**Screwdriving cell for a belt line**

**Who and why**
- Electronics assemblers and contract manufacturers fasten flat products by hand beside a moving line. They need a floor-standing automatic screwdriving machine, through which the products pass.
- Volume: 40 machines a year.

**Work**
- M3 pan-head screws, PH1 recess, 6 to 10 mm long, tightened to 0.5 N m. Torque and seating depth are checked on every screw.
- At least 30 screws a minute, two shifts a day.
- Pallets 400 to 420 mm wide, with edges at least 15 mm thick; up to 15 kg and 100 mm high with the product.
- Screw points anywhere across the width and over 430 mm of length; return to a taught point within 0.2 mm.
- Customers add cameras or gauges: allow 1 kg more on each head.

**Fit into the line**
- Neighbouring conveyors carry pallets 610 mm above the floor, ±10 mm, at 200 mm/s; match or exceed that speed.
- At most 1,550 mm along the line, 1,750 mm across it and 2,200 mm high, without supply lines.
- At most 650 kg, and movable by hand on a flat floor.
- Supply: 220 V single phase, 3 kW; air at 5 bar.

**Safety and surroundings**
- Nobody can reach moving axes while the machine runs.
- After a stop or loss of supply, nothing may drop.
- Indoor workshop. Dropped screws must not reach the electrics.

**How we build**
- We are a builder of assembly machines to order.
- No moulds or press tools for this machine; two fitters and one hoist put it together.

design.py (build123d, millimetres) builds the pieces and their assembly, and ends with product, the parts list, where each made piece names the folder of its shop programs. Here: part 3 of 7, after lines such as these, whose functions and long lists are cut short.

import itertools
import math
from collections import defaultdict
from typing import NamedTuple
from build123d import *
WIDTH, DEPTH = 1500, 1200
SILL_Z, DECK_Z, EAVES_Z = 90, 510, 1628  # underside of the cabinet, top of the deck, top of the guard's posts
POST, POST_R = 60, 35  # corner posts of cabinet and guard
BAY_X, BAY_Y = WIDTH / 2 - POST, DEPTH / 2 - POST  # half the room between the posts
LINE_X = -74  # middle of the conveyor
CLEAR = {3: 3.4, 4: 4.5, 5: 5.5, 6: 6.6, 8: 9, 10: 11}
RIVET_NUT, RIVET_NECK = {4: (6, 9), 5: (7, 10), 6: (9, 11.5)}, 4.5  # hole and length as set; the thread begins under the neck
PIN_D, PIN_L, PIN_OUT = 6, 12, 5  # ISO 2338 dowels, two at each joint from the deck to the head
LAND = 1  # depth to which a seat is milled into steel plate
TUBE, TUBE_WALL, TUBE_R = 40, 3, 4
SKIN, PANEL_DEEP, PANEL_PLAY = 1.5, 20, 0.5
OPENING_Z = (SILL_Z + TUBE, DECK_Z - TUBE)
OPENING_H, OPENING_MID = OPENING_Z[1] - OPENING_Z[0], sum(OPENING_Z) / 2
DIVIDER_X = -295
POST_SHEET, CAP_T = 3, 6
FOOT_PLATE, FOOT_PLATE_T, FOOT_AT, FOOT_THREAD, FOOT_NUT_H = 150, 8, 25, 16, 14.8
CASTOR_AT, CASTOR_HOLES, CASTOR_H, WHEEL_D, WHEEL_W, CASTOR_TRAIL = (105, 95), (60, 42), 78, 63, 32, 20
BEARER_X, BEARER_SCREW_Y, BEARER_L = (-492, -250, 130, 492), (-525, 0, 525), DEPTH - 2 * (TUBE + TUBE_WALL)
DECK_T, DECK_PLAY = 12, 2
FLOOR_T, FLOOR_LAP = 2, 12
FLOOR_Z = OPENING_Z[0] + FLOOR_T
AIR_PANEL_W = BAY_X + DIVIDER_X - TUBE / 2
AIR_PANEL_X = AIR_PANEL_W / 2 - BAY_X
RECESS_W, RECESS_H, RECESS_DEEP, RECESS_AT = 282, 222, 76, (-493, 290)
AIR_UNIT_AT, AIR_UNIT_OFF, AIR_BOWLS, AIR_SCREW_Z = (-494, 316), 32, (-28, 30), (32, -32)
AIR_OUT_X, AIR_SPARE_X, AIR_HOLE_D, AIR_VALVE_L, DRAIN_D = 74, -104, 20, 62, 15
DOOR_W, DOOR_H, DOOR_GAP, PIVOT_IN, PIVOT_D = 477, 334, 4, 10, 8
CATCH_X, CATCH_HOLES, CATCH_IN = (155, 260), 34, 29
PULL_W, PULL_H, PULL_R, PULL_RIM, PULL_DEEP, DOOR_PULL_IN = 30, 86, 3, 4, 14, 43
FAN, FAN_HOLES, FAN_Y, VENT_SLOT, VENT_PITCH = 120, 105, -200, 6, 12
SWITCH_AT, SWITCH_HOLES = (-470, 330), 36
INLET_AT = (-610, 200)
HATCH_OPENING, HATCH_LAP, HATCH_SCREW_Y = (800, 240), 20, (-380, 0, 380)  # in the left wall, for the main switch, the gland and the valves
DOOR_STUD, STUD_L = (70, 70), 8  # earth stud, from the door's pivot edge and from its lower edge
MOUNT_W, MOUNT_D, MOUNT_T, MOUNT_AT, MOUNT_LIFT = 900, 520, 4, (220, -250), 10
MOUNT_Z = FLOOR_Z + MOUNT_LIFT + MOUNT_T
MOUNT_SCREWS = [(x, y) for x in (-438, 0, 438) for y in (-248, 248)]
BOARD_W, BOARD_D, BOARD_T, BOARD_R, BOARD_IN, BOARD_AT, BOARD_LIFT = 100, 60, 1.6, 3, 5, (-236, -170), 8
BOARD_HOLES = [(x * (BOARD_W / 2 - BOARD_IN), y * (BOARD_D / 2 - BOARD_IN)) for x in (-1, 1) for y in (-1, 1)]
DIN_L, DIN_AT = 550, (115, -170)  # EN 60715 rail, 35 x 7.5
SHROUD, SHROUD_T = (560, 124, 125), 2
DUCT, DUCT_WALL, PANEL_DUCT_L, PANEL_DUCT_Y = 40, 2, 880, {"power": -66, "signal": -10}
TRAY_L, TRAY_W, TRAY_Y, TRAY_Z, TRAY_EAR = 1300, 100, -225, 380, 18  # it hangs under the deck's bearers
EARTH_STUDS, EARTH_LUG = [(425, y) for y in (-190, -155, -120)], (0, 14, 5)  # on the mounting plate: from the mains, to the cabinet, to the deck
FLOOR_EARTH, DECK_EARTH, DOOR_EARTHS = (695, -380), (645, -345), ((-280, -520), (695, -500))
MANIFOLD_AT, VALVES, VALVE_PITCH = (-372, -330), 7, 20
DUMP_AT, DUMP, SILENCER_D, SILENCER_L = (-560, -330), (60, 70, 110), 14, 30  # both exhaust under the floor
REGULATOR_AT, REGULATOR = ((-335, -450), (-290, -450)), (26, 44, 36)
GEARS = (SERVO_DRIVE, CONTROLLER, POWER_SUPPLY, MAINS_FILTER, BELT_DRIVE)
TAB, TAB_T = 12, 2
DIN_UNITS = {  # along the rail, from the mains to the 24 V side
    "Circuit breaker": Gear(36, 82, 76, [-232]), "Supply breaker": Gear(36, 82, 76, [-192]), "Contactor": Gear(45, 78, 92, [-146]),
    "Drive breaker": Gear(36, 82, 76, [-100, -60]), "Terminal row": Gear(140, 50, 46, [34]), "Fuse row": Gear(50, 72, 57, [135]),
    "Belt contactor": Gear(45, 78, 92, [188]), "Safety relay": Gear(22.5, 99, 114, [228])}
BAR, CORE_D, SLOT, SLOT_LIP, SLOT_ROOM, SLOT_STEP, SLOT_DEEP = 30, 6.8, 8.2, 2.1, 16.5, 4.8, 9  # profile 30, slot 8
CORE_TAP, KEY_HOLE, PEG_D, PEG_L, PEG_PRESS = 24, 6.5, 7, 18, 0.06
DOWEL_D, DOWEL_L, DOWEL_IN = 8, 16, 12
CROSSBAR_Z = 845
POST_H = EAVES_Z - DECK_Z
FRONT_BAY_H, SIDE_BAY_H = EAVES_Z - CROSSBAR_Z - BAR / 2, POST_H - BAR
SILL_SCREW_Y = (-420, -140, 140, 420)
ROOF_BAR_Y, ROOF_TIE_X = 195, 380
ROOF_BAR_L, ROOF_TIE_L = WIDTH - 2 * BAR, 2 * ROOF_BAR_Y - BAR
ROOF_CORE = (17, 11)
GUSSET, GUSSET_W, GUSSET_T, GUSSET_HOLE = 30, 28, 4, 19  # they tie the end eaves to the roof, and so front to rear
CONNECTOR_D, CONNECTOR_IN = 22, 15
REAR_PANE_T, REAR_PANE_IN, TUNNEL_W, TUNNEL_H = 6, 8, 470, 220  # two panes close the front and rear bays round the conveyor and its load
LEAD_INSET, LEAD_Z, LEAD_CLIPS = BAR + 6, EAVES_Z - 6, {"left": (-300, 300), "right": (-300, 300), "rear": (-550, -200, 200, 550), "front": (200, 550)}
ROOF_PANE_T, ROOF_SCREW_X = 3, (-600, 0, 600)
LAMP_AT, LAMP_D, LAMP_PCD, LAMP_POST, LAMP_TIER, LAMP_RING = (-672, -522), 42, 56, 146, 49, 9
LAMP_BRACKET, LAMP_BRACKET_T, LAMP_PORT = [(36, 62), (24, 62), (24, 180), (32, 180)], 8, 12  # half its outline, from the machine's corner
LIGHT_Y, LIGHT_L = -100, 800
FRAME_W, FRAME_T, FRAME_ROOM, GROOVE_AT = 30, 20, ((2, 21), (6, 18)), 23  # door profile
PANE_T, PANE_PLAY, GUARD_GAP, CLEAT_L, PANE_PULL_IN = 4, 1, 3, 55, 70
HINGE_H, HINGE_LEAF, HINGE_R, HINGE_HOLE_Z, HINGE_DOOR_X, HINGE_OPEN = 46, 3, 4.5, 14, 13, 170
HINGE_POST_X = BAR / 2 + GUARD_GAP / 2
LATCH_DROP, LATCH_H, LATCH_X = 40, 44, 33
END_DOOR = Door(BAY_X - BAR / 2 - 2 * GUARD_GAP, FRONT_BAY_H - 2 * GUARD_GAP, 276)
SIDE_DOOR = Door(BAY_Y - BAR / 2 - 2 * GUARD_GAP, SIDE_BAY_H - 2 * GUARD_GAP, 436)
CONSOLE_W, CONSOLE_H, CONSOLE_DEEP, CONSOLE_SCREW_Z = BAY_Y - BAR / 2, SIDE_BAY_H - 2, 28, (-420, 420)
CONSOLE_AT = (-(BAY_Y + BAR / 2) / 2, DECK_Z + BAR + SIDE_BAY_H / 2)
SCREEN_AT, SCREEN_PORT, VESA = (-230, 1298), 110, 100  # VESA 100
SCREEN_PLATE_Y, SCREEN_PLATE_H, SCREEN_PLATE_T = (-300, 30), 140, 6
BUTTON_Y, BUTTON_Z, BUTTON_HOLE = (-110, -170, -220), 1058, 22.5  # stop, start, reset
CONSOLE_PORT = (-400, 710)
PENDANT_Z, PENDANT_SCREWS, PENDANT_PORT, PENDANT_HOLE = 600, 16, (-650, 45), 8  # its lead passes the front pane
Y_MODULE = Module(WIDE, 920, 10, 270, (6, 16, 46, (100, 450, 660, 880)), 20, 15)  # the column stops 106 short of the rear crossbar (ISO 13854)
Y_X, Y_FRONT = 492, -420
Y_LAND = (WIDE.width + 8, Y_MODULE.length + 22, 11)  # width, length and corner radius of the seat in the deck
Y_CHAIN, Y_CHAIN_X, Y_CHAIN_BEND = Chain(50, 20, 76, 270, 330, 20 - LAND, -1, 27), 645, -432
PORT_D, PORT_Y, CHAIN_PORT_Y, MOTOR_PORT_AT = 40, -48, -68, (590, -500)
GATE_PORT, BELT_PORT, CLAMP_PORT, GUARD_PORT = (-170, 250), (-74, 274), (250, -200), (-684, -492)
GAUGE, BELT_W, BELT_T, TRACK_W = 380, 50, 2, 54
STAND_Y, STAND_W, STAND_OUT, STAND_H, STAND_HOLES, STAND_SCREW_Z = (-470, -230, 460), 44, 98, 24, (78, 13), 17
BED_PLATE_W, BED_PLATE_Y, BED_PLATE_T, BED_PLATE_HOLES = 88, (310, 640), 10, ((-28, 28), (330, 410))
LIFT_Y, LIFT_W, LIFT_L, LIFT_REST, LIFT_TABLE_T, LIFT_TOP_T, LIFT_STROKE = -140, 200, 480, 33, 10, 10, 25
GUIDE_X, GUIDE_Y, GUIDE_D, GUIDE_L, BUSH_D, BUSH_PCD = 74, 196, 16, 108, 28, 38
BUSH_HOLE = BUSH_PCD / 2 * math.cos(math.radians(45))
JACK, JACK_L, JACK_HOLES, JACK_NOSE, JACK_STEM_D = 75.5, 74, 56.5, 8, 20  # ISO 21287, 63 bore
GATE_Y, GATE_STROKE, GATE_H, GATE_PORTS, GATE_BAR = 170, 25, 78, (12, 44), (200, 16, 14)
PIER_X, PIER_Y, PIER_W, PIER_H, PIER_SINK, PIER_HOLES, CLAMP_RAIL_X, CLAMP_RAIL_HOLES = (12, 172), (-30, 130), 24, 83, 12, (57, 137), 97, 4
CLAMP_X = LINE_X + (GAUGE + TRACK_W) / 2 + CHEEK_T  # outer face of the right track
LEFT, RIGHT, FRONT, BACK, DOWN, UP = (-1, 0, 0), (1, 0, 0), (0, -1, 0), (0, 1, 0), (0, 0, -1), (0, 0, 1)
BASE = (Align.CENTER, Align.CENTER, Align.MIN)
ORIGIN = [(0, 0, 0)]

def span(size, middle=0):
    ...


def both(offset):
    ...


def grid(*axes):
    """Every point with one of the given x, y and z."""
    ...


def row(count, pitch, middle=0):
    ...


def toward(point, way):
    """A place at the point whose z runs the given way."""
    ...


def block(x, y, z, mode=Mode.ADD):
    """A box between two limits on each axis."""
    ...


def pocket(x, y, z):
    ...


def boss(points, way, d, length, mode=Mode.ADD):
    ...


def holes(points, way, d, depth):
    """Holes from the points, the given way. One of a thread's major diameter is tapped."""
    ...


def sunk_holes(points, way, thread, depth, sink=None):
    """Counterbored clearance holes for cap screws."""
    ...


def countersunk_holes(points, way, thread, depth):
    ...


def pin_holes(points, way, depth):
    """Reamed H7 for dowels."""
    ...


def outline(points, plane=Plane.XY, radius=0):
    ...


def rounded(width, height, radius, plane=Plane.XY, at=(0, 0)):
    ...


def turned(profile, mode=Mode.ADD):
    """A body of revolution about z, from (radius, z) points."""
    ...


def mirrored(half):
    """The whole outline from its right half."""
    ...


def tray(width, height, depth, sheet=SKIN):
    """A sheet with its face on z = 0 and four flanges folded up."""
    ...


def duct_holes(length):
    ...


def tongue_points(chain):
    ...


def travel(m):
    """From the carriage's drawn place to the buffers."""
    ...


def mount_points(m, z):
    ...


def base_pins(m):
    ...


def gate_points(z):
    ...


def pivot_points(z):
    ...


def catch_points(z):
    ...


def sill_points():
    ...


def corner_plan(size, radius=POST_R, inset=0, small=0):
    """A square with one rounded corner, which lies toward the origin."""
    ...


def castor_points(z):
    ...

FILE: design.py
def make_castor_wheel():
    with BuildPart() as wheel:
        boss([(0, -WHEEL_W / 2, 0)], BACK, WHEEL_D, WHEEL_W)
        fillet(wheel.edges().filter_by(GeomType.CIRCLE), 5)
        holes([(0, -WHEEL_W / 2, 0)], BACK, 8, WHEEL_W)
        for side in (-1, 1):
            holes([(0, side * WHEEL_W / 2, 0)], (0, -side, 0), 42, 2)
    return wheel.part


def notched_plate(half_x, half_y, thickness):
    """A plate inside the cabinet, clear of the four posts."""
    block(both(half_x), both(half_y), (0, thickness))
    for x, y in grid((-1, 1), (-1, 1)):
        pocket((x * (BAY_X - DECK_PLAY), x * WIDTH), (y * (BAY_Y - DECK_PLAY), y * DEPTH), (0, thickness))


def manifold_points(z):
    return grid(span(VALVES * VALVE_PITCH + 20, MANIFOLD_AT[0]), MANIFOLD_AT[1], z)


def tab_points(at, size, z):
    """The two screws of a valve on the floor."""
    return grid(at[0], span(size[1] + TAB, at[1]), z)


def manifold_silencers(z):
    return grid(span(VALVES * VALVE_PITCH - 20), 0, z)


def floor_points(z):
    valves = manifold_points(z) + tab_points(DUMP_AT, DUMP, z) + [p for at in REGULATOR_AT for p in tab_points(at, REGULATOR, z)]
    return [(MOUNT_AT[0] + x, MOUNT_AT[1] + y, z) for x, y in MOUNT_SCREWS] + valves + [(*at, z) for at in (FLOOR_EARTH, *DOOR_EARTHS)]


def make_floor():
    with BuildPart() as floor:
        notched_plate(WIDTH / 2 - TUBE + FLOOR_LAP, DEPTH / 2 - TUBE + FLOOR_LAP, FLOOR_T)
        pocket(span(TUBE + 2 * DECK_PLAY, DIVIDER_X), (-DEPTH / 2, TUBE + DECK_PLAY - DEPTH / 2), (0, FLOOR_T))
        holes(floor_points(0), UP, RIVET_NUT[4][0], FLOOR_T)
        holes([(MANIFOLD_AT[0] + x, MANIFOLD_AT[1], 0) for x, _, _ in manifold_silencers(0)] + [(*DUMP_AT, 0)], UP, SILENCER_D + 3, FLOOR_T)
    return floor.part


def deck_ports():
    return [(side * x, y) for side in (-1, 1) for x, y in ((Y_CHAIN_X, CHAIN_PORT_Y), MOTOR_PORT_AT)] + [GATE_PORT, BELT_PORT, CLAMP_PORT]


def deck_screws():
    """From the deck's top; two lie in the seats of the Y modules."""
    return [(x, y, -LAND * (abs(x) == Y_X and 0 < y - Y_FRONT < Y_MODULE.length)) for x, y in grid(BEARER_X, BEARER_SCREW_Y)]


def stand_screw_y():
    return [y + dy for y in STAND_Y for dy in both(STAND_HOLES[1])]


def stand_holes(z):
    return grid(span(GAUGE + 2 * STAND_HOLES[0], LINE_X), stand_screw_y(), z)


def guide_points(z):
    return grid(span(2 * GUIDE_X, LINE_X), span(2 * GUIDE_Y, LIFT_Y), z)


def make_deck():
    """Its underside is z = 0."""
    top, land = DECK_T, DECK_T - LAND
    on_lands = lambda points: [(middle + y, Y_FRONT + x, land) for middle in both(Y_X) for x, y, _ in points]
    with BuildPart() as deck:
        notched_plate(WIDTH / 2 - TUBE - DECK_PLAY, DEPTH / 2 - TUBE - DECK_PLAY, top)
        for x in both(Y_X):
            extrude(rounded(*Y_LAND, Plane.XY.offset(land), (x, Y_FRONT + Y_MODULE.length / 2)), amount=LAND, mode=Mode.SUBTRACT)
        for x, y, z in deck_screws():
            countersunk_holes([(x, y, top + z)], DOWN, 6, top + z)
        holes([(x, y, top) for x, y in deck_ports()], DOWN, PORT_D, top)
        holes([(*GUARD_PORT, top)], DOWN, AIR_HOLE_D + 4, top)
        holes([(*DECK_EARTH, top)], DOWN, 4, top)
        # Y modules and their chains
        holes(on_lands(mount_points(Y_MODULE, 0)), DOWN, Y_MODULE.mounts[0], land)
        pin_holes(on_lands(base_pins(Y_MODULE)), DOWN, land)
        holes(grid(both(Y_CHAIN_X), [Y_CHAIN_BEND + x for x, _, _ in tongue_points(Y_CHAIN)], top), DOWN, 4, top)
        # conveyor, side clamp and stop gate
        holes(stand_holes(top) + grid([LINE_X + x for x in BED_PLATE_HOLES[0]], BED_PLATE_HOLES[1], top), DOWN, 6, top)
        holes(grid([CLAMP_X + x for x in PIER_HOLES], PIER_Y, top), DOWN, 6, top)
        holes([(LINE_X + x, GATE_Y + y, z) for x, y, z in gate_points(top)], DOWN, CLEAR[6], top)
        # lift
        holes(guide_points(top), DOWN, BUSH_D + 0.5, top)
        holes([(x + dx, y + dy, top) for x, y, _ in guide_points(top) for dx, dy in grid(both(BUSH_HOLE), both(BUSH_HOLE))], DOWN, 4, top)
        holes([(LINE_X, LIFT_Y, top)], DOWN, JACK_STEM_D + 6, top)
        holes(grid(span(JACK_HOLES, LINE_X), span(JACK_HOLES, LIFT_Y), top), DOWN, CLEAR[8], top)
        holes(grid(LINE_X, span(2 * GUIDE_Y, LIFT_Y), top), DOWN, 8, top)
    return deck.part


def make_air_panel():
    """Panels and doors are drawn face down: x along the cabinet, z into it."""
    with BuildPart() as panel:
        tray(AIR_PANEL_W - 2 * PANEL_PLAY, OPENING_H - PANEL_PLAY, PANEL_DEEP)
        pocket(span(RECESS_W, RECESS_AT[0] - AIR_PANEL_X), span(RECESS_H, OPENING_MID - RECESS_AT[1]), (0, SKIN))
    return panel.part


def make_air_recess():
    """Its back is z = 0, and it opens toward +z."""
    x, y = AIR_UNIT_AT[0] - RECESS_AT[0], AIR_UNIT_AT[1] - RECESS_AT[1]
    with BuildPart() as recess:
        tray(RECESS_W + 2 * SKIN, RECESS_H + 2 * SKIN, RECESS_DEEP)
        holes(grid(x, [y + z for z in AIR_SCREW_Z], 0), UP, CLEAR[5], SKIN)
        holes(grid((x + AIR_OUT_X, x + AIR_SPARE_X), y, 0), UP, AIR_HOLE_D, SKIN)
        holes([(x + AIR_BOWLS[0], -RECESS_H / 2, SKIN + AIR_UNIT_OFF)], FRONT, DRAIN_D, SKIN)  # under the filter's drain
    return recess.part


def vent(x):
    with BuildSketch() as slots:
        with Locations(*grid(row(8, VENT_PITCH, x), 0)):
            SlotOverall(FAN - 30, VENT_SLOT, rotation=90)
    extrude(slots.sketch, amount=SKIN, mode=Mode.SUBTRACT)


def hatch_points(z):
    return grid(HATCH_SCREW_Y, span(HATCH_OPENING[1] + HATCH_LAP), z)


def make_left_panel():
    x, y = -SWITCH_AT[0], OPENING_MID - SWITCH_AT[1]
    with BuildPart() as panel:
        tray(2 * (BAY_Y - PANEL_PLAY), OPENING_H - PANEL_PLAY, PANEL_DEEP)
        extrude(rounded(*HATCH_OPENING, 10), amount=SKIN, mode=Mode.SUBTRACT)
        holes(hatch_points(0), UP, RIVET_NUT[4][0], SKIN)
        holes([(x, y, 0)], UP, 10, SKIN)
        holes(grid(span(SWITCH_HOLES, x), span(SWITCH_HOLES, y), 0), UP, CLEAR[4], SKIN)
    return panel.part


def make_service_hatch():
    with BuildPart() as hatch:
        extrude(rounded(*(size + 2 * HATCH_LAP for size in HATCH_OPENING), 6), amount=SKIN)
        vent(-FAN_Y)
        vent(FAN_Y)
        holes(hatch_points(0), UP, CLEAR[4], SKIN)
    return hatch.part


def make_right_panel():
    with BuildPart() as panel:
        tray(2 * (BAY_Y - PANEL_PLAY), OPENING_H - PANEL_PLAY, PANEL_DEEP)
        vent(FAN_Y)
        holes(grid(span(FAN_HOLES, FAN_Y), span(FAN_HOLES), 0), UP, CLEAR[4], SKIN)
    return panel.part


def make_rear_panel():
    with BuildPart() as panel:
        tray(2 * (BAY_X - PANEL_PLAY), OPENING_H - PANEL_PLAY, PANEL_DEEP)
        holes([(-INLET_AT[0], OPENING_MID - INLET_AT[1], 0)], UP, 20.5, SKIN)
    return panel.part


def make_cabinet_door():
    """Pivots near -x, on a sleeve in each of two flanges."""
    with BuildPart() as door:
        tray(DOOR_W, DOOR_H, PANEL_DEEP)
        extrude(rounded(PULL_W, PULL_H, PULL_R, at=(DOOR_W / 2 - DOOR_PULL_IN, 0)), amount=SKIN, mode=Mode.SUBTRACT)
        for side in (-1, 1):
            holes([(PIVOT_IN - DOOR_W / 2, side * DOOR_H / 2, PIVOT_IN)], (0, -side, 0), PIVOT_D + 0.2, SKIN)
    return door.part


def make_pull(sheet):
    """Recessed pull; the door's face is z = 0, and two barbs catch behind the sheet."""
    with BuildPart() as pull:
        extrude(rounded(PULL_W + 2 * PULL_RIM, PULL_H + 2 * PULL_RIM, PULL_R), amount=-2)
        extrude(rounded(PULL_W - 0.2, PULL_H - 0.2, PULL_R), amount=PULL_DEEP)
        for side in (-1, 1):
            x = side * (PULL_W / 2 - 0.1)
            extrude(outline([(x, sheet), (x + side * 0.6, sheet), (x, sheet + 4)], Plane.XZ), amount=10, both=True)
        extrude(rounded(PULL_W - 2.6, PULL_H - 2.6, PULL_R - 1.2, Plane.XY.offset(-2)), amount=PULL_DEEP + 0.8, mode=Mode.SUBTRACT)
    return pull.part


def make_door_catch():
    """Hangs under the head rail at z = 0; its poles reach the inside of the steel door."""
    with BuildPart() as catch:
        block(span(CATCH_HOLES + 10), span(12), (-3, 0))
        block(span(22), span(12), (-15, 0))
        block(span(22), (SKIN - CATCH_IN, 0), (-15, -7))
        holes(grid(span(CATCH_HOLES), 0, 0), DOWN, CLEAR[4], 3)
    return catch.part


def make_air_unit():
    """Filter-regulator and lubricator on their bracket. The air runs along x, G1/4; the wall is at +y."""
    with BuildPart() as unit:
        for x in AIR_BOWLS:
            extrude(rounded(40, 40, 4, Plane.XY.offset(-28), (x, 0)), amount=48)
            boss([(x, 0, -28)], DOWN, 38, 70)
            with Locations((x, 0, -104)):
                Cone(12, 19, 12)
            pocket(span(12, x), (-20, -17), (-92, -32))  # sight slot in the bowl's guard
            for dx in both(13):
                pocket(span(4, x + dx), (-20, -11), (-88, -36))
        block(span(20, 1), span(36), both(20))
        block(span(16), (0, AIR_UNIT_OFF), both(20))
        block(span(16), (AIR_UNIT_OFF - 3, AIR_UNIT_OFF), both(40))
        holes(grid(0, AIR_UNIT_OFF, AIR_SCREW_Z), FRONT, CLEAR[5], 3)
    return unit.part


def make_air_knob():
    with BuildPart() as knob:
        turned([(0, 0), (20, 0), (20, 14), (16, 20), (16, 60), (0, 60)])
    return knob.part


def make_air_cap():
    """The lubricator's dome and the filter's drain."""
    with BuildPart() as cap:
        turned([(0, 0), (7, 0), (7, 18), (5, 20), (0, 20)])
    return cap.part


def make_air_face():
    with BuildPart() as face:
        block(span(30), (-2, 0), (-22, 18))
    return face.part


def make_air_gauge():
    with BuildPart() as gauge:
        boss(ORIGIN, FRONT, 20, 5)
    return gauge.part


def make_slide_valve():
    """Along z, from the air unit to the inlet."""
    with BuildPart() as valve:
        turned([(0, 0), (9, 0), (9, 10), (14, 10), (14, 17), (12, 20), (12, 36), (14, 39), (14, 46), (9, 46), (9, AIR_VALVE_L), (0, AIR_VALVE_L)])
    return valve.part


def make_air_inlet():
    """Push-in elbow on the slide valve's end at x = 0; an 8 mm hose goes in from the front."""
    with BuildPart() as elbow:
        boss(ORIGIN, LEFT, 15, 19)
        boss([(-11, 0, 0)], FRONT, 15, 26)
        holes([(-11, -26, 0)], BACK, 8, 18)
    return elbow.part


def make_air_outlet():
    with BuildPart() as elbow:
        boss(ORIGIN, RIGHT, 15, AIR_OUT_X - AIR_BOWLS[1] - 12)
        boss([(AIR_OUT_X - AIR_BOWLS[1] - 20, 0, 0)], BACK, 15, 24)
    return elbow.part


# ---------------------------------------------------------------- control gear
def gear_points(gear, z):
    return [(x, y + dy, z) for x, y in gear.places for dy in span(gear.depth + TAB)]


def din_points(z):
    return grid(span(DIN_L - 20, DIN_AT[0]), DIN_AT[1], z)


def shroud_points(z):
    return grid(span(SHROUD[0] + TAB, DIN_AT[0]), DIN_AT[1], z)


def panel_duct_points(z):
    return grid(duct_holes(PANEL_DUCT_L), list(PANEL_DUCT_Y.values()), z)


def tray_points(x, z):
    return grid(x, span(TRAY_W + TRAY_EAR, TRAY_Y), z)


def make_mounting_plate():
    with BuildPart() as plate:
        extrude(rounded(MOUNT_W, MOUNT_D, 5), amount=-MOUNT_T)
        holes([(x, y, 0) for x, y in MOUNT_SCREWS], DOWN, CLEAR[4], MOUNT_T)
        holes([p for gear in GEARS for p in gear_points(gear, 0)] + din_points(0) + shroud_points(0) + panel_duct_points(0) + [(*p, 0) for p in EARTH_STUDS], DOWN, 4, MOUNT_T)
        holes([(BOARD_AT[0] + x, BOARD_AT[1] + y, 0) for x, y in BOARD_HOLES], DOWN, 3, MOUNT_T)
    return plate.part


def make_gear(gear):
    with BuildPart() as unit:
        block(span(gear.width), span(gear.depth), (0, gear.height))
        block(span(gear.width - 10), span(gear.depth + 2 * TAB), (0, TAB_T))
        holes(grid(0, span(gear.depth + TAB), 0), UP, CLEAR[4], TAB_T)
        with Locations(*grid(row(3, gear.width / 4), gear.depth / 6, gear.height)):
            Box(gear.width / 10, gear.depth / 2, 4, mode=Mode.SUBTRACT)  # vents
        pocket(span(gear.width - 12), span(12, 12 - gear.depth / 2), (gear.height - 6, gear.height))  # keyed sockets
    return unit.part


def make_io_board():
    with BuildPart() as board:
        extrude(rounded(BOARD_W, BOARD_D, BOARD_R), amount=BOARD_T)
        holes([(x, y, 0) for x, y in BOARD_HOLES], UP, 3.2, BOARD_T)
    return board.part


def make_din_rail():
    with BuildPart() as rail:
        extrude(outline(mirrored([(13.5, 0), (13.5, 6.5), (17.5, 6.5), (17.5, 7.5), (12.5, 7.5), (12.5, 1)]), Plane.YZ), amount=DIN_L / 2, both=True)
        holes(grid(span(DIN_L - 20), 0, 0), UP, CLEAR[4], 1)
    return rail.part


def make_din_unit(name):
    """Clips over the rail's lips."""
    width, depth, height, _ = DIN_UNITS[name]
    with BuildPart() as unit:
        block(span(width), span(depth), (7.5, 0.7 * height))
        block(span(width), span(45), (7.5, height))
        for side in (-1, 1):
            extrude(outline([(side * y, z) for y, z in ((18.7, 7.5), (17.5, 7.5), (17.5, 6.5), (17, 6.5), (17.7, 3.5), (18.7, 3.5))], Plane.YZ), amount=width / 2, both=True)
    return unit.part

def make_shroud():
    """Screwed over the DIN rail; it is open toward the ducts."""
    width, depth, height = SHROUD
    with BuildPart() as shroud:
        block(span(width + 2 * TAB), span(20), (0, TAB_T))
        block(span(width), span(depth), (0, height))
        pocket(span(width - 2 * SHROUD_T), span(depth, SHROUD_T), (0, height - SHROUD_T))
        holes(grid(span(width + TAB), 0, 0), UP, CLEAR[4], TAB_T)
    return shroud.part


def make_cable_tray():
    """The leads are tied on its top, z = 0; a pair of hangers reaches each bearer."""
    rise = DECK_Z - DECK_T - TUBE - TRAY_Z
    with BuildPart() as shelf:
        block(span(TRAY_L), span(TRAY_W), (-12, 0))
        pocket(span(TRAY_L), span(TRAY_W - 2), (-12, -1))
        with Locations(*grid(row(TRAY_L // 50, 50), 0, 0)):
            Box(7, TRAY_W - 30, 2, mode=Mode.SUBTRACT)
        for x, side in grid(BEARER_X, (-1, 1)):
            edge = side * TRAY_W / 2
            block(span(8, x - 14), (edge, edge + side * 3), (-12, rise))
            block((x - 18, x + 6), (edge, edge + side * (TRAY_EAR - 3)), (rise - TAB_T, rise))
        holes(grid(BEARER_X, span(TRAY_W + TRAY_EAR), rise), DOWN, CLEAR[5], TAB_T)
    return shelf.part


def make_weld_stud():
    with BuildPart() as stud:
        boss(ORIGIN, UP, 5.5, 1)
        boss(ORIGIN, UP, 4, STUD_L + 1)
    return stud.part


def make_earth_terminal():
    with BuildPart() as terminal:
        boss(ORIGIN, UP, 9, 0.8)
        block(span(5), (3, 18), (0, 0.8))
        block(span(5), (9, 18), (0, 5))
        holes(ORIGIN, UP, 4.3, 0.8)
    return terminal.part


def make_manifold():
    length = VALVES * VALVE_PITCH
    with BuildPart() as manifold:
        block(span(length + 32), span(58), (0, 18))
        with Locations(*grid(row(VALVES, VALVE_PITCH), 12, 18)):
            Box(18, 96, 27, align=BASE)
        boss(grid(row(VALVES, VALVE_PITCH), (-16, 2), 45), UP, 10, 12)
        boss(manifold_silencers(0), DOWN, SILENCER_D, SILENCER_L)
        holes(grid(span(length + 20), 0, 0), UP, CLEAR[4], 18)
    return manifold.part


def floor_valve(size):
    width, depth, height = size
    block(span(width), span(depth), (0, height))
    block(span(width - 10), span(depth + 2 * TAB), (0, TAB_T))
    holes(tab_points((0, 0), size, 0), UP, CLEAR[4], TAB_T)


def make_dump_valve():
    """The air passes along x; without current it shuts the supply and empties the manifold."""
    with BuildPart() as unit:
        floor_valve(DUMP)
        boss(ORIGIN, DOWN, SILENCER_D, SILENCER_L)
    return unit.part


def make_thrust_regulator():
    """Both ports are on top, beside the locking knob."""
    with BuildPart() as unit:
        floor_valve(REGULATOR)
        boss([(0, 0, REGULATOR[2])], UP, 20, 28)
        boss([(REGULATOR[0] / 2, 0, REGULATOR[2] / 2)], RIGHT, 26, 10)  # gauge
    return unit.part


def make_fan():
    with BuildPart() as fan:
        extrude(rounded(FAN, FAN, 6), amount=25)
        holes(ORIGIN, UP, FAN - 5, 25)
        boss(ORIGIN, UP, 42, 25)
        with Locations((0, 0, 12.5)):
            with PolarLocations(39, 7):
                Box(40, 26, 1.5, rotation=(40, 0, 0))
        holes(grid(span(FAN_HOLES), span(FAN_HOLES), 0), UP, 4, 25)
    return fan.part


def make_main_switch():
    """The panel's face is z = 0, and the contacts lie behind the sheet."""
    with BuildPart() as switch:
        block(span(48), span(48), (SKIN, 60))
        boss([(0, 0, SKIN)], DOWN, 6, SKIN + 4)
        holes(grid(span(SWITCH_HOLES), span(SWITCH_HOLES), SKIN), UP, 4, 10)
    return switch.part


def make_switch_knob():
    with BuildPart() as knob:
        boss(ORIGIN, DOWN, 34, 12)
        block(span(10), span(34), (-36, -12))
        holes(ORIGIN, DOWN, 6, 4)
    return knob.part


def make_gland():
    with BuildPart() as gland:
        turned([(6, -10), (10, -10), (10, 0), (13, 0), (13, 20), (9, 26), (6, 26)])
    return gland.part


# ---------------------------------------------------------------- guard
def slot_plan(*places):
    """T-slots, each from a point on a face and the angle at which it runs in."""
    half = [(SLOT / 2, -1), (SLOT / 2, SLOT_LIP), (SLOT_ROOM / 2, SLOT_LIP), (SLOT_ROOM / 2, SLOT_STEP), (SLOT_ROOM / 2 - SLOT_DEEP + SLOT_STEP, SLOT_DEEP)]
    with Locations(*[Location(at, angle - 90) for at, angle in places]):
        Polygon(*mirrored(half), align=None, mode=Mode.SUBTRACT)


def bar_section():
    with BuildSketch() as shape:
        RectangleRounded(BAR, BAR, 2)
        slot_plan(((BAR / 2, 0), 180), ((-BAR / 2, 0), 0), ((0, BAR / 2), 270), ((0, -BAR / 2), 90))
        Circle(CORE_D / 2, mode=Mode.SUBTRACT)
    return shape.sketch


def bar(length, tapped=(-1, 1)):
    """Profile 30 along z, its core tapped M8 for the screws whose heads lie in the next profile's slot."""
    extrude(bar_section(), amount=length / 2, both=True)
    for side in tapped:
        holes([(0, 0, side * length / 2)], (0, 0, -side), 8, CORE_TAP)


def key_holes(places, way):
    """For the key that tightens such a screw."""
    holes([tuple(Vector(0, 0, z) - Vector(way) * BAR / 2) for z in places], way, KEY_HOLE, BAR)


def make_crossbar():
    with BuildPart() as profile:
        bar(2 * BAY_X)
        key_holes([0], BACK)
    return profile.part


def make_guard_sill():
    with BuildPart() as profile:
        bar(2 * BAY_Y)
        key_holes([0], BACK)
        sunk_holes(grid(0, BAR / 2, SILL_SCREW_Y), FRONT, 6, BAR, SLOT_DEEP)
    return profile.part


def mullion(length):
    with BuildPart() as profile:
        bar(length, [-1])
        holes([(0, 0, length / 2)], DOWN, DOWEL_D, DOWEL_IN)
    return profile.part


def make_end_mullion():
    return mullion(FRONT_BAY_H)


def make_side_mullion():
    return mullion(SIDE_BAY_H)


def make_roof_bar():
    with BuildPart() as profile:
        bar(ROOF_BAR_L)
        key_holes(both(ROOF_TIE_X), BACK)
    return profile.part


def make_roof_tie():
    with BuildPart() as profile:
        bar(ROOF_TIE_L)
    return profile.part


def make_outer_roof_tie():
    """Its dowel lies in the slot of the end eaves."""
    return mullion(ROOF_TIE_L)


def post_section():
    """Two slotted cells and a hollow rounded corner, which lies toward the origin."""
    cell, wall = POST - BAR / 2, 2.5
    room = [(0, 0), (34, 0), (34, 9), (39, 13), (39, 17), (34, 21), (34, 26)]
    with BuildSketch() as hollow:
        Polygon(*room, *((y, x) for x, y in reversed(room[1:])), align=None)
        with Locations((POST_R, POST_R)):
            Circle(POST_R - wall, mode=Mode.INTERSECT)
    with BuildSketch() as shape:
        add(corner_plan(POST, small=2))
        Polygon((BAR + 4, BAR), (POST, BAR), (POST, POST), (BAR, POST), (BAR, BAR + 4), align=None, mode=Mode.SUBTRACT)
        add(hollow.sketch, mode=Mode.SUBTRACT)
        slot_plan(((cell, 0), 90), ((POST, BAR / 2), 180), ((cell, BAR), 270), ((0, cell), 0), ((BAR / 2, POST), 270), ((BAR, cell), 180))
        with Locations((cell, BAR / 2), (BAR / 2, cell)):
            Circle(CORE_D / 2, mode=Mode.SUBTRACT)
    return shape.sketch


def guard_post(along_x, along_y):
    """along_x, along_y: the heights of the bars that meet it."""
    cell = POST - BAR / 2
    with BuildPart() as post:
        extrude(post_section(), amount=POST_H)
        holes([(POST, BAR / 2, along_x)], LEFT, KEY_HOLE, POST)
        holes([(BAR / 2, POST, along_y)], FRONT, KEY_HOLE, POST)
        holes([(cell, BAR / 2, POST_H), (BAR / 2, cell, POST_H)], DOWN, PEG_D, PEG_L + 2)
    return post.part


def make_left_hand_post():
    return guard_post(CROSSBAR_Z - DECK_Z, BAR / 2)


def make_right_hand_post():
    return guard_post(BAR / 2, CROSSBAR_Z - DECK_Z)


def eaves_section():
    """A quarter round; its inner face is x = 0 and its underside y = 0."""
    with BuildSketch() as shape:
        Circle(BAR)
        Rectangle(BAR, BAR, align=(Align.MIN, Align.MIN), mode=Mode.INTERSECT)
        slot_plan(((0, BAR / 2), 0))
        with Locations(ROOF_CORE):
            Circle(CORE_D / 2, mode=Mode.SUBTRACT)
    return shape.sketch


def eaves_rail(length):
    extrude(eaves_section(), amount=length / 2, both=True)
    holes([(BAR / 2, 0, 0)], BACK, DOWEL_D + 0.2, DOWEL_L - DOWEL_IN + 0.5)


def make_end_eaves():
    with BuildPart() as rail:
        eaves_rail(2 * BAY_X)
        for side in (-1, 1):
            holes([(*ROOF_CORE, side * BAY_X)], (0, 0, -side), PEG_D, PEG_L + 2)
    return rail.part


def make_side_eaves():
    with BuildPart() as rail:
        eaves_rail(2 * BAY_Y)
        holes(grid(0, BAR / 2, both(ROOF_BAR_Y)), RIGHT, KEY_HOLE, BAR)
    return rail.part


def make_roof_corner(hand):
    """Bought corner of the profile system: two pegs go into the post and one into the end eaves."""
    cell = POST - BAR / 2
    with BuildPart() as corner:
        with Locations((POST_R, POST_R, 0)):
            with Locations((POST - POST_R, POST - POST_R, 0)):
                Box(2 * POST, 2 * POST, BAR, align=BASE)
        fillet(corner.edges().filter_by(Axis.Z), POST_R)
        fillet(corner.edges().group_by(Axis.Z)[-1], BAR - 0.1)
        block((0, POST), (0, POST), (0, BAR), Mode.INTERSECT)
        pocket((BAR + 4, POST), (BAR + 4, POST), (0, BAR))
        boss([(cell, BAR / 2, 0), (BAR / 2, cell, 0)], DOWN, PEG_D + PEG_PRESS, PEG_L)
        peg = (POST, BAR - ROOF_CORE[0])
        boss([(*peg[::hand], ROOF_CORE[1])], RIGHT if hand > 0 else BACK, PEG_D + PEG_PRESS, PEG_L)
    return corner.part


def lamp_points(z):
    return [(LAMP_AT[0] + LAMP_PCD / 2 * math.cos(math.radians(a)), LAMP_AT[1] + LAMP_PCD / 2 * math.sin(math.radians(a)), z) for a in (90, 210, 330)]


def roof_points(z):
    return grid(ROOF_SCREW_X, both(ROOF_BAR_Y), z) + grid(both(ROOF_TIE_X), both(BAY_Y - 20), z)


def make_roof_pane():
    with BuildPart() as pane:
        extrude(rounded(ROOF_BAR_L + 10, DEPTH - 2 * BAR + 10, 12), amount=ROOF_PANE_T)
        holes(roof_points(0), UP, 7, ROOF_PANE_T)
        holes(lamp_points(0), UP, CLEAR[4], ROOF_PANE_T)
        holes([(*LAMP_AT, 0)], UP, LAMP_PORT, ROOF_PANE_T)
    return pane.part


def make_lamp_bracket():
    """Lies in the slots of two eaves, so that they take a knock on the signal tower, and not the pane."""
    corners = [*LAMP_BRACKET, *((y, x) for x, y in reversed(LAMP_BRACKET))]
    with BuildPart() as bracket:
        extrude(outline([(x - WIDTH / 2, y - DEPTH / 2) for x, y in corners], radius=2), amount=LAMP_BRACKET_T, dir=UP)
        holes(lamp_points(0), UP, 4, LAMP_BRACKET_T)
        holes([(*LAMP_AT, 0)], UP, LAMP_PORT, LAMP_BRACKET_T)
    return bracket.part


def make_strip(length):
    """Blue cover strip along x, flush with the profile's face at z = 0."""
    w = SLOT / 2
    with BuildPart() as strip:
        extrude(outline(mirrored([(w, 0), (w, -SLOT_LIP), (w + 0.4, -SLOT_LIP), (w - 0.3, -4.5), (w - 0.9, -4.5), (w - 0.9, -1)]), Plane.YZ), amount=length / 2, both=True)
    return strip.part


def make_pane_gasket():
    """A strip that lines a post's slot for the front or rear pane."""
    w, inside = SLOT / 2, REAR_PANE_T / 2
    half = [(w, 0), (w, -SLOT_LIP), (w + 0.4, -SLOT_LIP), (w - 0.3, -SLOT_DEEP), (0, -SLOT_DEEP), (0, 0.6 - SLOT_DEEP), (inside, 0.6 - SLOT_DEEP), (inside, 0)]
    with BuildPart() as gasket:
        for side in (-1, 1):
            extrude(outline([(side * y, z) for y, z in half], Plane.YZ), amount=(CROSSBAR_Z - BAR / 2 - DECK_Z) / 2, both=True)
    return gasket.part


def make_rear_pane():
    """Stands on the cabinet, in the slots of two posts and the crossbar."""
    height = CROSSBAR_Z - BAR / 2 - DECK_Z + REAR_PANE_IN
    with BuildPart() as pane:
        extrude(rounded(2 * (BAY_X + REAR_PANE_IN), height, 8, at=(0, height / 2)), amount=REAR_PANE_T)
        extrude(rounded(TUNNEL_W, 2 * TUNNEL_H, 20, at=(LINE_X, 0)), amount=REAR_PANE_T, mode=Mode.SUBTRACT)
    return pane.part


def make_front_pane():
    """The rear pane, with a hole for the pendant's lead."""
    with BuildPart() as pane:
        add(make_rear_pane())
        holes([(*PENDANT_PORT, 0)], UP, PENDANT_HOLE, REAR_PANE_T)
    return pane.part


def make_gusset():
    """Its legs lie on x = 0 and y = 0."""
    with BuildPart() as gusset:
        extrude(outline([(0, 0), (GUSSET, 0), (GUSSET, GUSSET_T), (GUSSET_T, GUSSET), (0, GUSSET)]), amount=GUSSET_W / 2, both=True)
        pocket((GUSSET_T, GUSSET), (GUSSET_T, GUSSET), span(GUSSET_W - 6))
        holes([(GUSSET_HOLE, 0, 0)], BACK, CLEAR[5], GUSSET_T)
        holes([(0, GUSSET_HOLE, 0)], RIGHT, CLEAR[5], GUSSET_T)
    return gusset.part


def make_connector_cap():
    """Snaps into the slot of a roof bar, whose face is z = 0."""
    with BuildPart() as cap:
        add(make_strip(CONNECTOR_D - 8))
        boss(ORIGIN, UP, CONNECTOR_D, 2)
    return cap.part


def make_lead_clip():
    """Sticks on the eaves at z = 0; the leads run along x, under the roof's bars."""
    with BuildPart() as clip:
        block(span(16), (-10, 0), (0, 2))
        block(span(8), (-2, EAVES_Z - LEAD_Z + 5), (0, LEAD_INSET - BAR + 5))
        holes([(-4, EAVES_Z - LEAD_Z, LEAD_INSET - BAR)], RIGHT, 6.5, 8)
    return clip.part


def frame_section():
    """Door profile: y runs in from the door's edge and z from its face; a room for the cleats and a groove for the pane."""
    (y0, y1), (z0, z1) = FRAME_ROOM
    with BuildSketch(Plane.YZ) as shape:
        Rectangle(FRAME_W, FRAME_T, align=(Align.MIN, Align.MIN))
        with Locations((y0, z0)):
            Rectangle(y1 - y0, z1 - z0, align=(Align.MIN, Align.MIN), mode=Mode.SUBTRACT)
        with Locations((GROOVE_AT, FRAME_T / 2)):
            Rectangle(FRAME_W, PANE_T + 0.5, align=(Align.MIN, Align.CENTER), mode=Mode.SUBTRACT)
    return shape.sketch


def frame_member(length, hinge_z=None):
    with BuildPart() as member:
        extrude(frame_section(), amount=length / 2, both=True)
        extrude(outline(mirrored([(length / 2, 0), (length / 2 - FRAME_W, FRAME_W)])), amount=FRAME_T, dir=UP, mode=Mode.INTERSECT)  # mitres
        if hinge_z:
            holes(grid([z + dz for z in both(hinge_z) for dz in both(HINGE_HOLE_Z)], HINGE_DOOR_X - GUARD_GAP / 2, 0), UP, 5, FRAME_ROOM[1][0])
    return member.part


def make_end_door_rail():
    return frame_member(END_DOOR.width)


def make_end_door_stile():
    return frame_member(END_DOOR.height)


def make_end_hinge_stile():
    return frame_member(END_DOOR.height, END_DOOR.hinge_z)


def make_side_door_rail():
    return frame_member(SIDE_DOOR.width)


def make_side_door_stile():
    return frame_member(SIDE_DOOR.height)


def make_side_hinge_stile():
    return frame_member(SIDE_DOOR.height, SIDE_DOOR.hinge_z)


def door_pane(door):
    edge = 2 * (GROOVE_AT + PANE_PLAY)
    with BuildPart() as pane:
        extrude(rounded(door.width - edge, door.height - edge, 2), amount=PANE_T)
        extrude(rounded(PULL_W, PULL_H, PULL_R, at=(door.width / 2 - PANE_PULL_IN, 0)), amount=PANE_T, mode=Mode.SUBTRACT)
    return pane.part


def make_end_pane():
    return door_pane(END_DOOR)


def make_side_pane():
    return door_pane(SIDE_DOOR)


def make_cleat():
    (a, b), z = FRAME_ROOM
    with BuildPart() as cleat:
        extrude(outline([(a, a), (CLEAT_L, a), (CLEAT_L, b), (b, b), (b, CLEAT_L), (a, CLEAT_L)], Plane.XY.offset(z[0])), amount=z[1] - z[0], dir=UP)
    return cleat.part


def make_post_leaf():
    """The hinge's pin is the y axis; the post's face lies at z = HINGE_R."""
    r, third, face = HINGE_R, HINGE_H / 6, HINGE_R - HINGE_LEAF
    with BuildPart() as leaf:
        block((-HINGE_POST_X - 6.5, -r - 0.3), span(HINGE_H), (face, r))
        for side in (-1, 1):
            block((-r - 0.3, 0), (side * third, side * HINGE_H / 2), (face, r))
            boss([(0, side * third, 0)], (0, side, 0), 2 * r, HINGE_H / 2 - third)
        boss([(0, -third, 0)], BACK, 4, 2 * third)
        holes(grid(-HINGE_POST_X, both(HINGE_HOLE_Z), face), UP, CLEAR[5], HINGE_LEAF)
    return leaf.part


def make_door_leaf():
    r, half, face = HINGE_R, HINGE_H / 6 - 0.1, HINGE_R - HINGE_LEAF
    with BuildPart() as leaf:
        block((r + 0.3, HINGE_DOOR_X + 7), span(HINGE_H), (face, r))
        block((0, r + 0.3), both(half), (face, r))
        boss([(0, -half, 0)], BACK, 2 * r, 2 * half)
        holes([(0, -half, 0)], BACK, 4.1, 2 * half)
        holes(grid(HINGE_DOOR_X, both(HINGE_HOLE_Z), face), UP, CLEAR[5], HINGE_LEAF)
    return leaf.part


def make_catch(doors):
    """On the inner face of a mullion, z = 0; a magnet reaches each door's strike."""
    with BuildPart() as catch:
        block((-LATCH_X - 9, LATCH_X + 9 if doors > 1 else BAR / 2), span(LATCH_H), (0, 4))
        for x in both(LATCH_X)[:doors]:
            block(span(18, x), span(LATCH_H), (FRAME_T + 1 - BAR, 0))
        holes(grid(0, both(12), 0), UP, CLEAR[5], 4)
    return catch.part


def make_strike():
    with BuildPart() as strike:
        block(span(18), span(LATCH_H), (0, 1))
    return strike.part


def on_console(y, z):
    """A point of the left wall in the console's own x and y."""
    return y - CONSOLE_AT[0], CONSOLE_AT[1] - z


def make_console_panel():
    """Its face, z = 0, looks into the cell; screen and buttons lie between its flanges."""
    with BuildPart() as panel:
        tray(CONSOLE_W, CONSOLE_H, CONSOLE_DEEP)
        holes([(*on_console(y, z), 0) for y, z in grid(span(VESA, SCREEN_AT[0]), span(VESA, SCREEN_AT[1]))], UP, CLEAR[4], SKIN)
        holes([(*on_console(y, BUTTON_Z), 0) for y in BUTTON_Y], UP, BUTTON_HOLE, SKIN)
        holes([(*on_console(*CONSOLE_PORT), 0), (*on_console(SCREEN_AT[0], SCREEN_AT[1] - SCREEN_PORT), 0)], UP, AIR_HOLE_D, SKIN)
        for side in (-1, 1):
            holes(grid(side * CONSOLE_W / 2, CONSOLE_SCREW_Z, BAR / 2), (-side, 0, 0), CLEAR[5], SKIN)
    return panel.part


def make_screen_plate():
    """Its back is x = 0; y counts from the mullion."""
    with BuildPart() as plate:
        extrude(rounded(SCREEN_PLATE_Y[1] - SCREEN_PLATE_Y[0], SCREEN_PLATE_H, 3, Plane.YZ, (sum(SCREEN_PLATE_Y) / 2, 0)), amount=SCREEN_PLATE_T)
        holes(grid(0, span(VESA, SCREEN_AT[0]), span(VESA)), RIGHT, CLEAR[4], SCREEN_PLATE_T)
        holes(grid(0, 0, span(VESA)), RIGHT, CLEAR[5], SCREEN_PLATE_T)
    return plate.part


def make_screen():
    """Its back is z = 0."""
    with BuildPart() as screen:
        block(span(130), span(130), (0, 12))
        extrude(rounded(360, 290, 8, Plane.XY.offset(12)), amount=32)
        pocket(span(306), span(230), (42, 44))
        holes(grid(span(VESA), span(VESA), 0), UP, 4, 10)
    return screen.part


def make_button(head):
    """22 mm button; its bezel bears on z = 0."""
    with BuildPart() as button:
        turned([(0, -38), (11, -38), (11, 0), (14.5, 0), (14.5, 8), (9, 8), (9, head / 2), (head / 2, head / 2), (head / 2 - 2, head * 0.75), (0, head * 0.8)])
    return button.part


def make_pendant_holder():
    with BuildPart() as holder:
        block((-15, 45), span(2 * PENDANT_SCREWS + 20), (0, 3))
        block((12, 45), span(2 * PENDANT_SCREWS + 20), (3, 7))
        holes(grid(0, both(PENDANT_SCREWS), 0), UP, CLEAR[5], 3)
    return holder.part


def make_pendant():
    with BuildPart() as pendant:
        extrude(outline([(x + 35, y) for x, y in mirrored([(62, -58), (62, 40), (42, 62), (42, 152)])], Plane.XY.offset(7), 8), amount=32, dir=UP)
        pocket(span(96, 35), (-46, 26), (37, 39))  # display
        with Locations(*grid(row(4, 18, 35), row(5, 16, 102), 39)):
            Box(13, 11, 2)
    return pendant.part


def make_lamp_post():
    with BuildPart() as post:
        r = LAMP_D / 2
        turned([(0, 0), (35, 0), (35, 4), (20, 4), (9, 12), (9, 20), (16, 24), (16, 50), (7, 53), (7, 59), (r, 59), (r, LAMP_POST), (0, LAMP_POST)])
        holes([(x - LAMP_AT[0], y - LAMP_AT[1], 0) for x, y, _ in lamp_points(0)], UP, CLEAR[4], 4)
    return post.part


def make_lamp_tier(height):
    with BuildPart() as tier:
        boss(ORIGIN, UP, LAMP_D, height)
    return tier.part


def make_light_bar():
    """Its top is z = 0."""
    with BuildPart() as light:
        block(span(2 * ROOF_TIE_X - 40), span(26), (-24, 0))
        fillet(light.edges().filter_by(Axis.X).group_by(Axis.Z)[0], 10)
        block(span(LIGHT_L), span(26), (-3, 0))
        holes(grid(both(ROOF_TIE_X), 0, 0), DOWN, CLEAR[5], 3)
    return light.part


# ---------------------------------------------------------------- where every copy goes, and in which order
PLACES, BODIES = defaultdict(list), defaultdict(list)
ORDER, JOINS, JOINTS, STOPS, COUPLES, DRIVES, SPRINGS, TOOLS, CABLES, FLOWS = ([] for _ in range(10))
HERE = Location()
ALONG_X = Rot(0, 90, 0)  # turns a piece's z to x
UPRIGHT = Rot(90, 0, 0)  # turns a piece's y to z


def frame(origin, x_dir, z_dir):
    return Plane(origin=origin, x_dir=x_dir, z_dir=z_dir).location


def back(way):
    return tuple(-v for v in way)


class Station:
    """A sub-assembly's coordinates, the body that it belongs to and the list of steps that builds it."""

    def __init__(self, place=HERE, body="frame", steps=ORDER):
        self.place, self.body, self.steps = place, body, steps

    def on(self, place=HERE, body=None, steps=None):
        return Station(self.place * place, body or self.body, self.steps if steps is None else steps)

    def aside(self, place=HERE, body=None):
        """A group that is built on the bench."""
        return self.on(place, body, [])

    def point(self, point):
        return [round(v, 3) for v in (self.place * Pos(*point)).position]

    def way(self, way):
        return [round(a - b, 3) for a, b in zip(self.point(way), self.point((0, 0, 0)))]

    def add(self, piece, *places):
        names = []
        for place in places or [HERE]:
            PLACES[piece].append(self.place * place)
            names.append(f"{piece}-{len(PLACES[piece])}")
        BODIES[self.body] += names
        return names

    def put(self, names, way, travel, then=()):
        """then: the moves that lead on from there to the open."""
        moves = {"path": [self.way(move) for move in (tuple(travel * v for v in way), *then)]} if then else {"from": self.way(way), "travel": travel}
        self.steps.append({"put": names, **moves})

    def fit(self, piece, place, way, travel, then=()):
        """Adds one copy, or a list of them, and puts it in from the given side."""
        names = self.add(piece, *(place if isinstance(place, list) else [place]))
        self.put(names, way, travel, then)
        return names if isinstance(place, list) else names[0]

    def bring(self, group, way, travel, then=()):
        name = f"{group.steps[0].get('group') or group.steps[0]['put'][0]} group".lower()
        self.steps.append({"group": name, "steps": group.steps})
        self.put(["@" + name], way, travel, then)

    def screws(self, d, length, points, way, kind="Screw", travel=None, then=()):
        """Screws whose heads bear at the points and whose shanks run the given way."""
        return self.fit(f"{kind} M{d}x{length}", [toward(p, back(way)) for p in points], back(way), travel or length + 2, then)

    def buttons(self, d, length, points, way, then=()):
        return self.screws(d, length, points, way, "Button screw", then=then)

    def rivet_nuts(self, d, points, way, sheet):
        join("crimp", sheet, *self.fit(f"Rivet nut M{d}", [toward(p, back(way)) for p in points], back(way), 15))

    def pins(self, points, way, host):
        """Dowels that are pressed into the host's face at the points, and stand out the given way."""
        join("press", host, *self.fit("Locating pin", [toward(p, way) * Pos(0, 0, PIN_OUT - PIN_L) for p in points], way, PIN_L))

    def earth_studs(self, *places):
        """A ring terminal under a screw, on bare metal."""
        self.fit("Earth terminal", list(places), self.on(places[0]).way(UP), 10)
        self.fit("Button screw M4x10", [place * Pos(0, 0, 0.8) for place in places], self.on(places[0]).way(UP), 12)

    def joint(self, name, kind, on, at, axis, limits=None, **more):
        JOINTS.append({"name": name, "type": kind, "on": on, "moves": self.body, "at": self.point(at), "axis": self.way(axis), **({"range": limits} if limits else {}), **more})


def join(how, one, *others):
    JOINS.extend([one, other, how] for other in others)


def stops(joint, limits, *pairs):
    STOPS.extend({"joint": joint, "at": at, "between": list(pair)} for at, pair in zip(limits, pairs))


def drive(joint, by, rated, peak, speed, **more):
    DRIVES.append({"joint": joint, "by": by, "rated": round(rated, 2), "peak": round(peak, 2), "speed": speed, **more})


MACHINE = Station()
DECK = MACHINE.on(Pos(0, 0, DECK_Z))
CORNERS = [Pos(x * WIDTH / 2, y * DEPTH / 2, 0) * Rot(0, 0, 90 * k) for k, (x, y) in enumerate(((-1, -1), (1, -1), (1, 1), (-1, 1)))]
WALLS = {  # x along the wall, y down, z into the machine
    "front": frame((0, -DEPTH / 2, 0), RIGHT, BACK), "right": frame((WIDTH / 2, 0, 0), BACK, LEFT),
    "rear": frame((0, DEPTH / 2, 0), LEFT, FRONT), "left": frame((-WIDTH / 2, 0, 0), FRONT, RIGHT)}


def wall(name, x=0, z=OPENING_MID - PANEL_PLAY / 2):
    return MACHINE.on(WALLS[name] * Pos(x, -z, 0))


def build_cabinet():
    """The weldment: MIG fillets on the tubes, TIG stitches all round the panels."""
    m, low, high = MACHINE, SILL_Z + TUBE / 2, DECK_Z - TUBE / 2
    rail_x, rail_y = (WIDTH - TUBE) / 2, (DEPTH - TUBE) / 2
    plates = m.fit("Foot plate", [c * Pos(0, 0, SILL_Z - FOOT_PLATE_T) for c in CORNERS], UP, 20)
    posts = m.fit("Cabinet post", [c * Pos(0, 0, SILL_Z) for c in CORNERS], UP, 20)
    sill = m.fit("Sill rail", Pos(0, -rail_y, low), UP, 450)
    ring = [sill, m.fit("Low side rail", Pos(rail_x, 0, low) * Rot(0, 0, 90), UP, 450), m.fit("Rear rail", Pos(0, rail_y, low), UP, 450),
            m.fit("Low side rail", Pos(-rail_x, 0, low) * Rot(0, 0, 90), UP, 450)]
    divider = m.fit("Divider", Pos(DIVIDER_X, -rail_y, OPENING_MID) * ALONG_X, UP, 60)
    floor = m.fit("Floor", Pos(0, 0, OPENING_Z[0]), UP, 400)
    tops = [Pos(0, -rail_y, high), Pos(rail_x, 0, high) * Rot(0, 0, 90), Pos(0, rail_y, high), Pos(-rail_x, 0, high) * Rot(0, 0, 270)]
    top = [m.fit(piece, place, UP, 60) for piece, place in zip(("Head rail", "Top side rail", "Rear rail", "Top side rail"), tops)]
    caps = m.fit("Post cap", [c * Pos(0, 0, DECK_Z - CAP_T) for c in CORNERS], UP, 20)
    bearers = {}
    for x in BEARER_X:
        bearer = m.aside(Pos(x, 0, DECK_Z - DECK_T - TUBE / 2))
        bearers[x] = bearer.fit("Deck bearer", Rot(0, 0, 90), UP, 20)
        for side, rail in ((-1, top[0]), (1, top[2])):
            join("weld", bearer.fit("Bearer cap", frame((0, side * BEARER_L / 2, 0), RIGHT, (0, side, 0)), (0, side, 0), 10), bearers[x], rail)
        m.bring(bearer, UP, 70)
    for k, post in enumerate(posts):
        join("weld", post, plates[k], caps[k], ring[k], ring[k - 1], top[k], top[k - 1])
    join("weld", divider, sill, top[0])
    join("weld", floor, *ring)
    for k, rail in enumerate(ring):
        join("weld", rail, plates[k], plates[(k + 1) % 4])

    front = wall("front", AIR_PANEL_X).aside()
    recess_at = Pos(RECESS_AT[0] - AIR_PANEL_X, OPENING_MID - RECESS_AT[1], SKIN + RECESS_DEEP) * Rot(180, 0, 0)
    panel = front.fit("Air panel", HERE, UP, 30)
    join("weld", panel, front.fit("Air recess", recess_at, UP, 40), sill)
    wall("front").bring(front, DOWN, 100)
    for k, name in enumerate(("right", "rear", "left"), 1):
        panel = wall(name).fit(f"{name.capitalize()} panel", HERE, DOWN, 40)
        join("weld", panel, ring[k])
    wall("left").rivet_nuts(4, hatch_points(0), UP, panel)

    m.rivet_nuts(4, floor_points(FLOOR_Z), DOWN, floor)
    m.on(Pos(0, -rail_y, low)).rivet_nuts(5, pivot_points(TUBE / 2), DOWN, sill)
    m.on(tops[0]).rivet_nuts(5, pivot_points(-TUBE / 2), UP, top[0])
    m.on(tops[0]).rivet_nuts(4, catch_points(-TUBE / 2), UP, top[0])
    for k in (1, 3):
        m.on(tops[k]).rivet_nuts(6, sill_points(), DOWN, top[k])
    for x, bearer in bearers.items():
        m.rivet_nuts(6, grid(x, BEARER_SCREW_Y, DECK_Z - DECK_T), DOWN, bearer)
        m.rivet_nuts(4, tray_points(x, DECK_Z - DECK_T - TUBE), UP, bearer)

    for corner, swivel in zip(CORNERS, (265, 100, 270, 90)):
        c, under = m.on(corner), SILL_Z - FOOT_PLATE_T
        foot = c.aside(Pos(FOOT_AT, FOOT_AT, 0))
        foot.fit("Levelling foot", HERE, UP, 20)
        foot.fit("Nut M16", Pos(0, 0, under - FOOT_NUT_H), UP, 60)
        c.bring(foot, DOWN, 50)
        castor = c.on(Pos(*CASTOR_AT, under))
        fork = castor.on(Rot(0, 0, swivel))
        c.put(castor.add("Castor plate") + fork.add("Castor fork") + fork.add("Castor wheel", Pos(CASTOR_TRAIL, 0, WHEEL_D / 2 - CASTOR_H)), DOWN, 30)
        c.screws(6, 10, castor_points(under - 3), UP)

    recess = wall("front", AIR_PANEL_X).on(recess_at)
    x, y = AIR_UNIT_AT[0] - RECESS_AT[0], AIR_UNIT_AT[1] - RECESS_AT[1]
    recess.fit("Grommet 20", [Pos(x + dx, y, 0) for dx in (AIR_OUT_X, AIR_SPARE_X)], UP, 20)
    air = recess.on(Pos(x, y, SKIN + AIR_UNIT_OFF) * Rot(-90, 0, 0))
    filter_x, oiler_x = AIR_BOWLS
    air.put(air.add("Air unit") + air.add("Air unit knob", Pos(filter_x, 0, 20)) + air.add("Air unit cap", Pos(oiler_x, 0, 20), Pos(filter_x, 0, -110) * Rot(180, 0, 0))
            + air.add("Air unit face", *[Pos(x, -20, 0) for x in AIR_BOWLS]) + air.add("Air unit gauge", Pos(filter_x, -22, -3))
            + air.add("Air unit valve", toward((filter_x - 20, 0, 0), LEFT)) + air.add("Air unit inlet", Pos(filter_x - 20 - AIR_VALVE_L, 0, 0))
            + air.add("Air unit outlet", Pos(oiler_x + 20, 0, 0)), FRONT, 90)
    air.screws(5, 10, grid(0, AIR_UNIT_OFF - 3, AIR_SCREW_Z), BACK)
    air.fit("Nut M5", [toward((0, AIR_UNIT_OFF + SKIN, z), BACK) for z in AIR_SCREW_Z], BACK, 12)
    return divider, posts


def build_controls():
    floor = MACHINE.on(Pos(0, 0, FLOOR_Z))
    floor.fit("Valve manifold", Pos(*MANIFOLD_AT, 0), UP, 40)
    floor.screws(4, 30, manifold_points(18), DOWN)
    floor.fit("Dump valve", Pos(*DUMP_AT, 0), UP, 40)
    floor.fit("Thrust regulator", [Pos(*at, 0) for at in REGULATOR_AT], UP, 40, [(150, 0, 0), (0, -250, 0)])
    floor.buttons(4, 12, tab_points(DUMP_AT, DUMP, TAB_T) + [p for at in REGULATOR_AT for p in tab_points(at, REGULATOR, TAB_T)], DOWN)
    floor.earth_studs(*[Pos(*at, 0) for at in (FLOOR_EARTH, *DOOR_EARTHS)])
    floor.fit("Spacer 4x10", [Pos(MOUNT_AT[0] + x, MOUNT_AT[1] + y, 0) for x, y in MOUNT_SCREWS], UP, 20)
    MACHINE.fit("Cable tray", Pos(0, TRAY_Y, TRAY_Z), DOWN, 60, [(-WIDTH, 0, 0)])
    MACHINE.buttons(4, 12, tray_points(BEARER_X, DECK_Z - DECK_T - TUBE - TAB_T), UP)
    mount = MACHINE.aside(Pos(*MOUNT_AT, MOUNT_Z))
    mount.fit("Mounting plate", HERE, UP, 20)
    for name, gear in zip(("Servo drive", "Motion controller", "Power supply", "Mains filter", "Belt drive"), GEARS):
        mount.fit(name, [Pos(x, y, 0) for x, y in gear.places], UP, 20)
        mount.buttons(4, 8, gear_points(gear, TAB_T), DOWN)
    mount.fit("Panel duct", [Pos(0, y, 0) for y in PANEL_DUCT_Y.values()], UP, 20)
    mount.buttons(4, 8, panel_duct_points(DUCT_WALL), DOWN)
    mount.fit("DIN rail", Pos(*DIN_AT, 0), UP, 20)
    mount.buttons(4, 8, din_points(1), DOWN)
    for name, unit in DIN_UNITS.items():
        for x in unit.places:
            join("snap", mount.fit(name, Pos(DIN_AT[0] + x, DIN_AT[1], 0), UP, 20), "DIN rail-1")
    mount.fit("Terminal shroud", Pos(*DIN_AT, 0), UP, SHROUD[2])
    mount.buttons(4, 8, shroud_points(TAB_T), DOWN)
    mount.earth_studs(*[Pos(x, y, 0) for x, y in EARTH_STUDS])
    board = mount.on(Pos(*BOARD_AT, 0))
    board.fit("Spacer 3x8", [Pos(x, y, 0) for x, y in BOARD_HOLES], UP, 10)
    board.fit("IO board", Pos(0, 0, BOARD_LIFT), UP, 20)
    board.screws(3, 16, [(x, y, BOARD_LIFT + BOARD_T) for x, y in BOARD_HOLES], DOWN)
    MACHINE.bring(mount, FRONT, 680)
    mount.on(steps=ORDER).screws(4, 25, [(x, y, 0) for x, y in MOUNT_SCREWS], DOWN)

    fan = wall("right", FAN_Y)
    fan.fit("Fan", Pos(0, 0, SKIN), UP, 70)
    fan.buttons(4, 10, grid(span(FAN_HOLES), span(FAN_HOLES), 0), UP)
    switch = wall("left", -SWITCH_AT[0], SWITCH_AT[1] - PANEL_PLAY / 2)
    switch.fit("Main switch", HERE, UP, 70)
    switch.buttons(4, 10, grid(span(SWITCH_HOLES), span(SWITCH_HOLES), 0), UP)
    switch.fit("Main switch knob", Pos(0, 0, -0.5), DOWN, 20)
    inlet = wall("rear", -INLET_AT[0], INLET_AT[1] - PANEL_PLAY / 2)
    inlet.fit("Cable gland", Rot(180, 0, 0), DOWN, 20)
    inlet.fit("Gland nut", Pos(0, 0, SKIN), UP, 70)
    wall("left").fit("Service hatch", Pos(0, 0, -SKIN), DOWN, 20)
    wall("left").buttons(4, 10, hatch_points(-SKIN), UP)


def door_stud(side):
    """In the coordinates of the left (1) or right (-1) door, which is the left one turned upside down."""
    return Pos(DOOR_STUD[0] - DOOR_W / 2, side * (DOOR_H / 2 - DOOR_STUD[1]), SKIN) * Rot(0, 0, 90 - 90 * side)
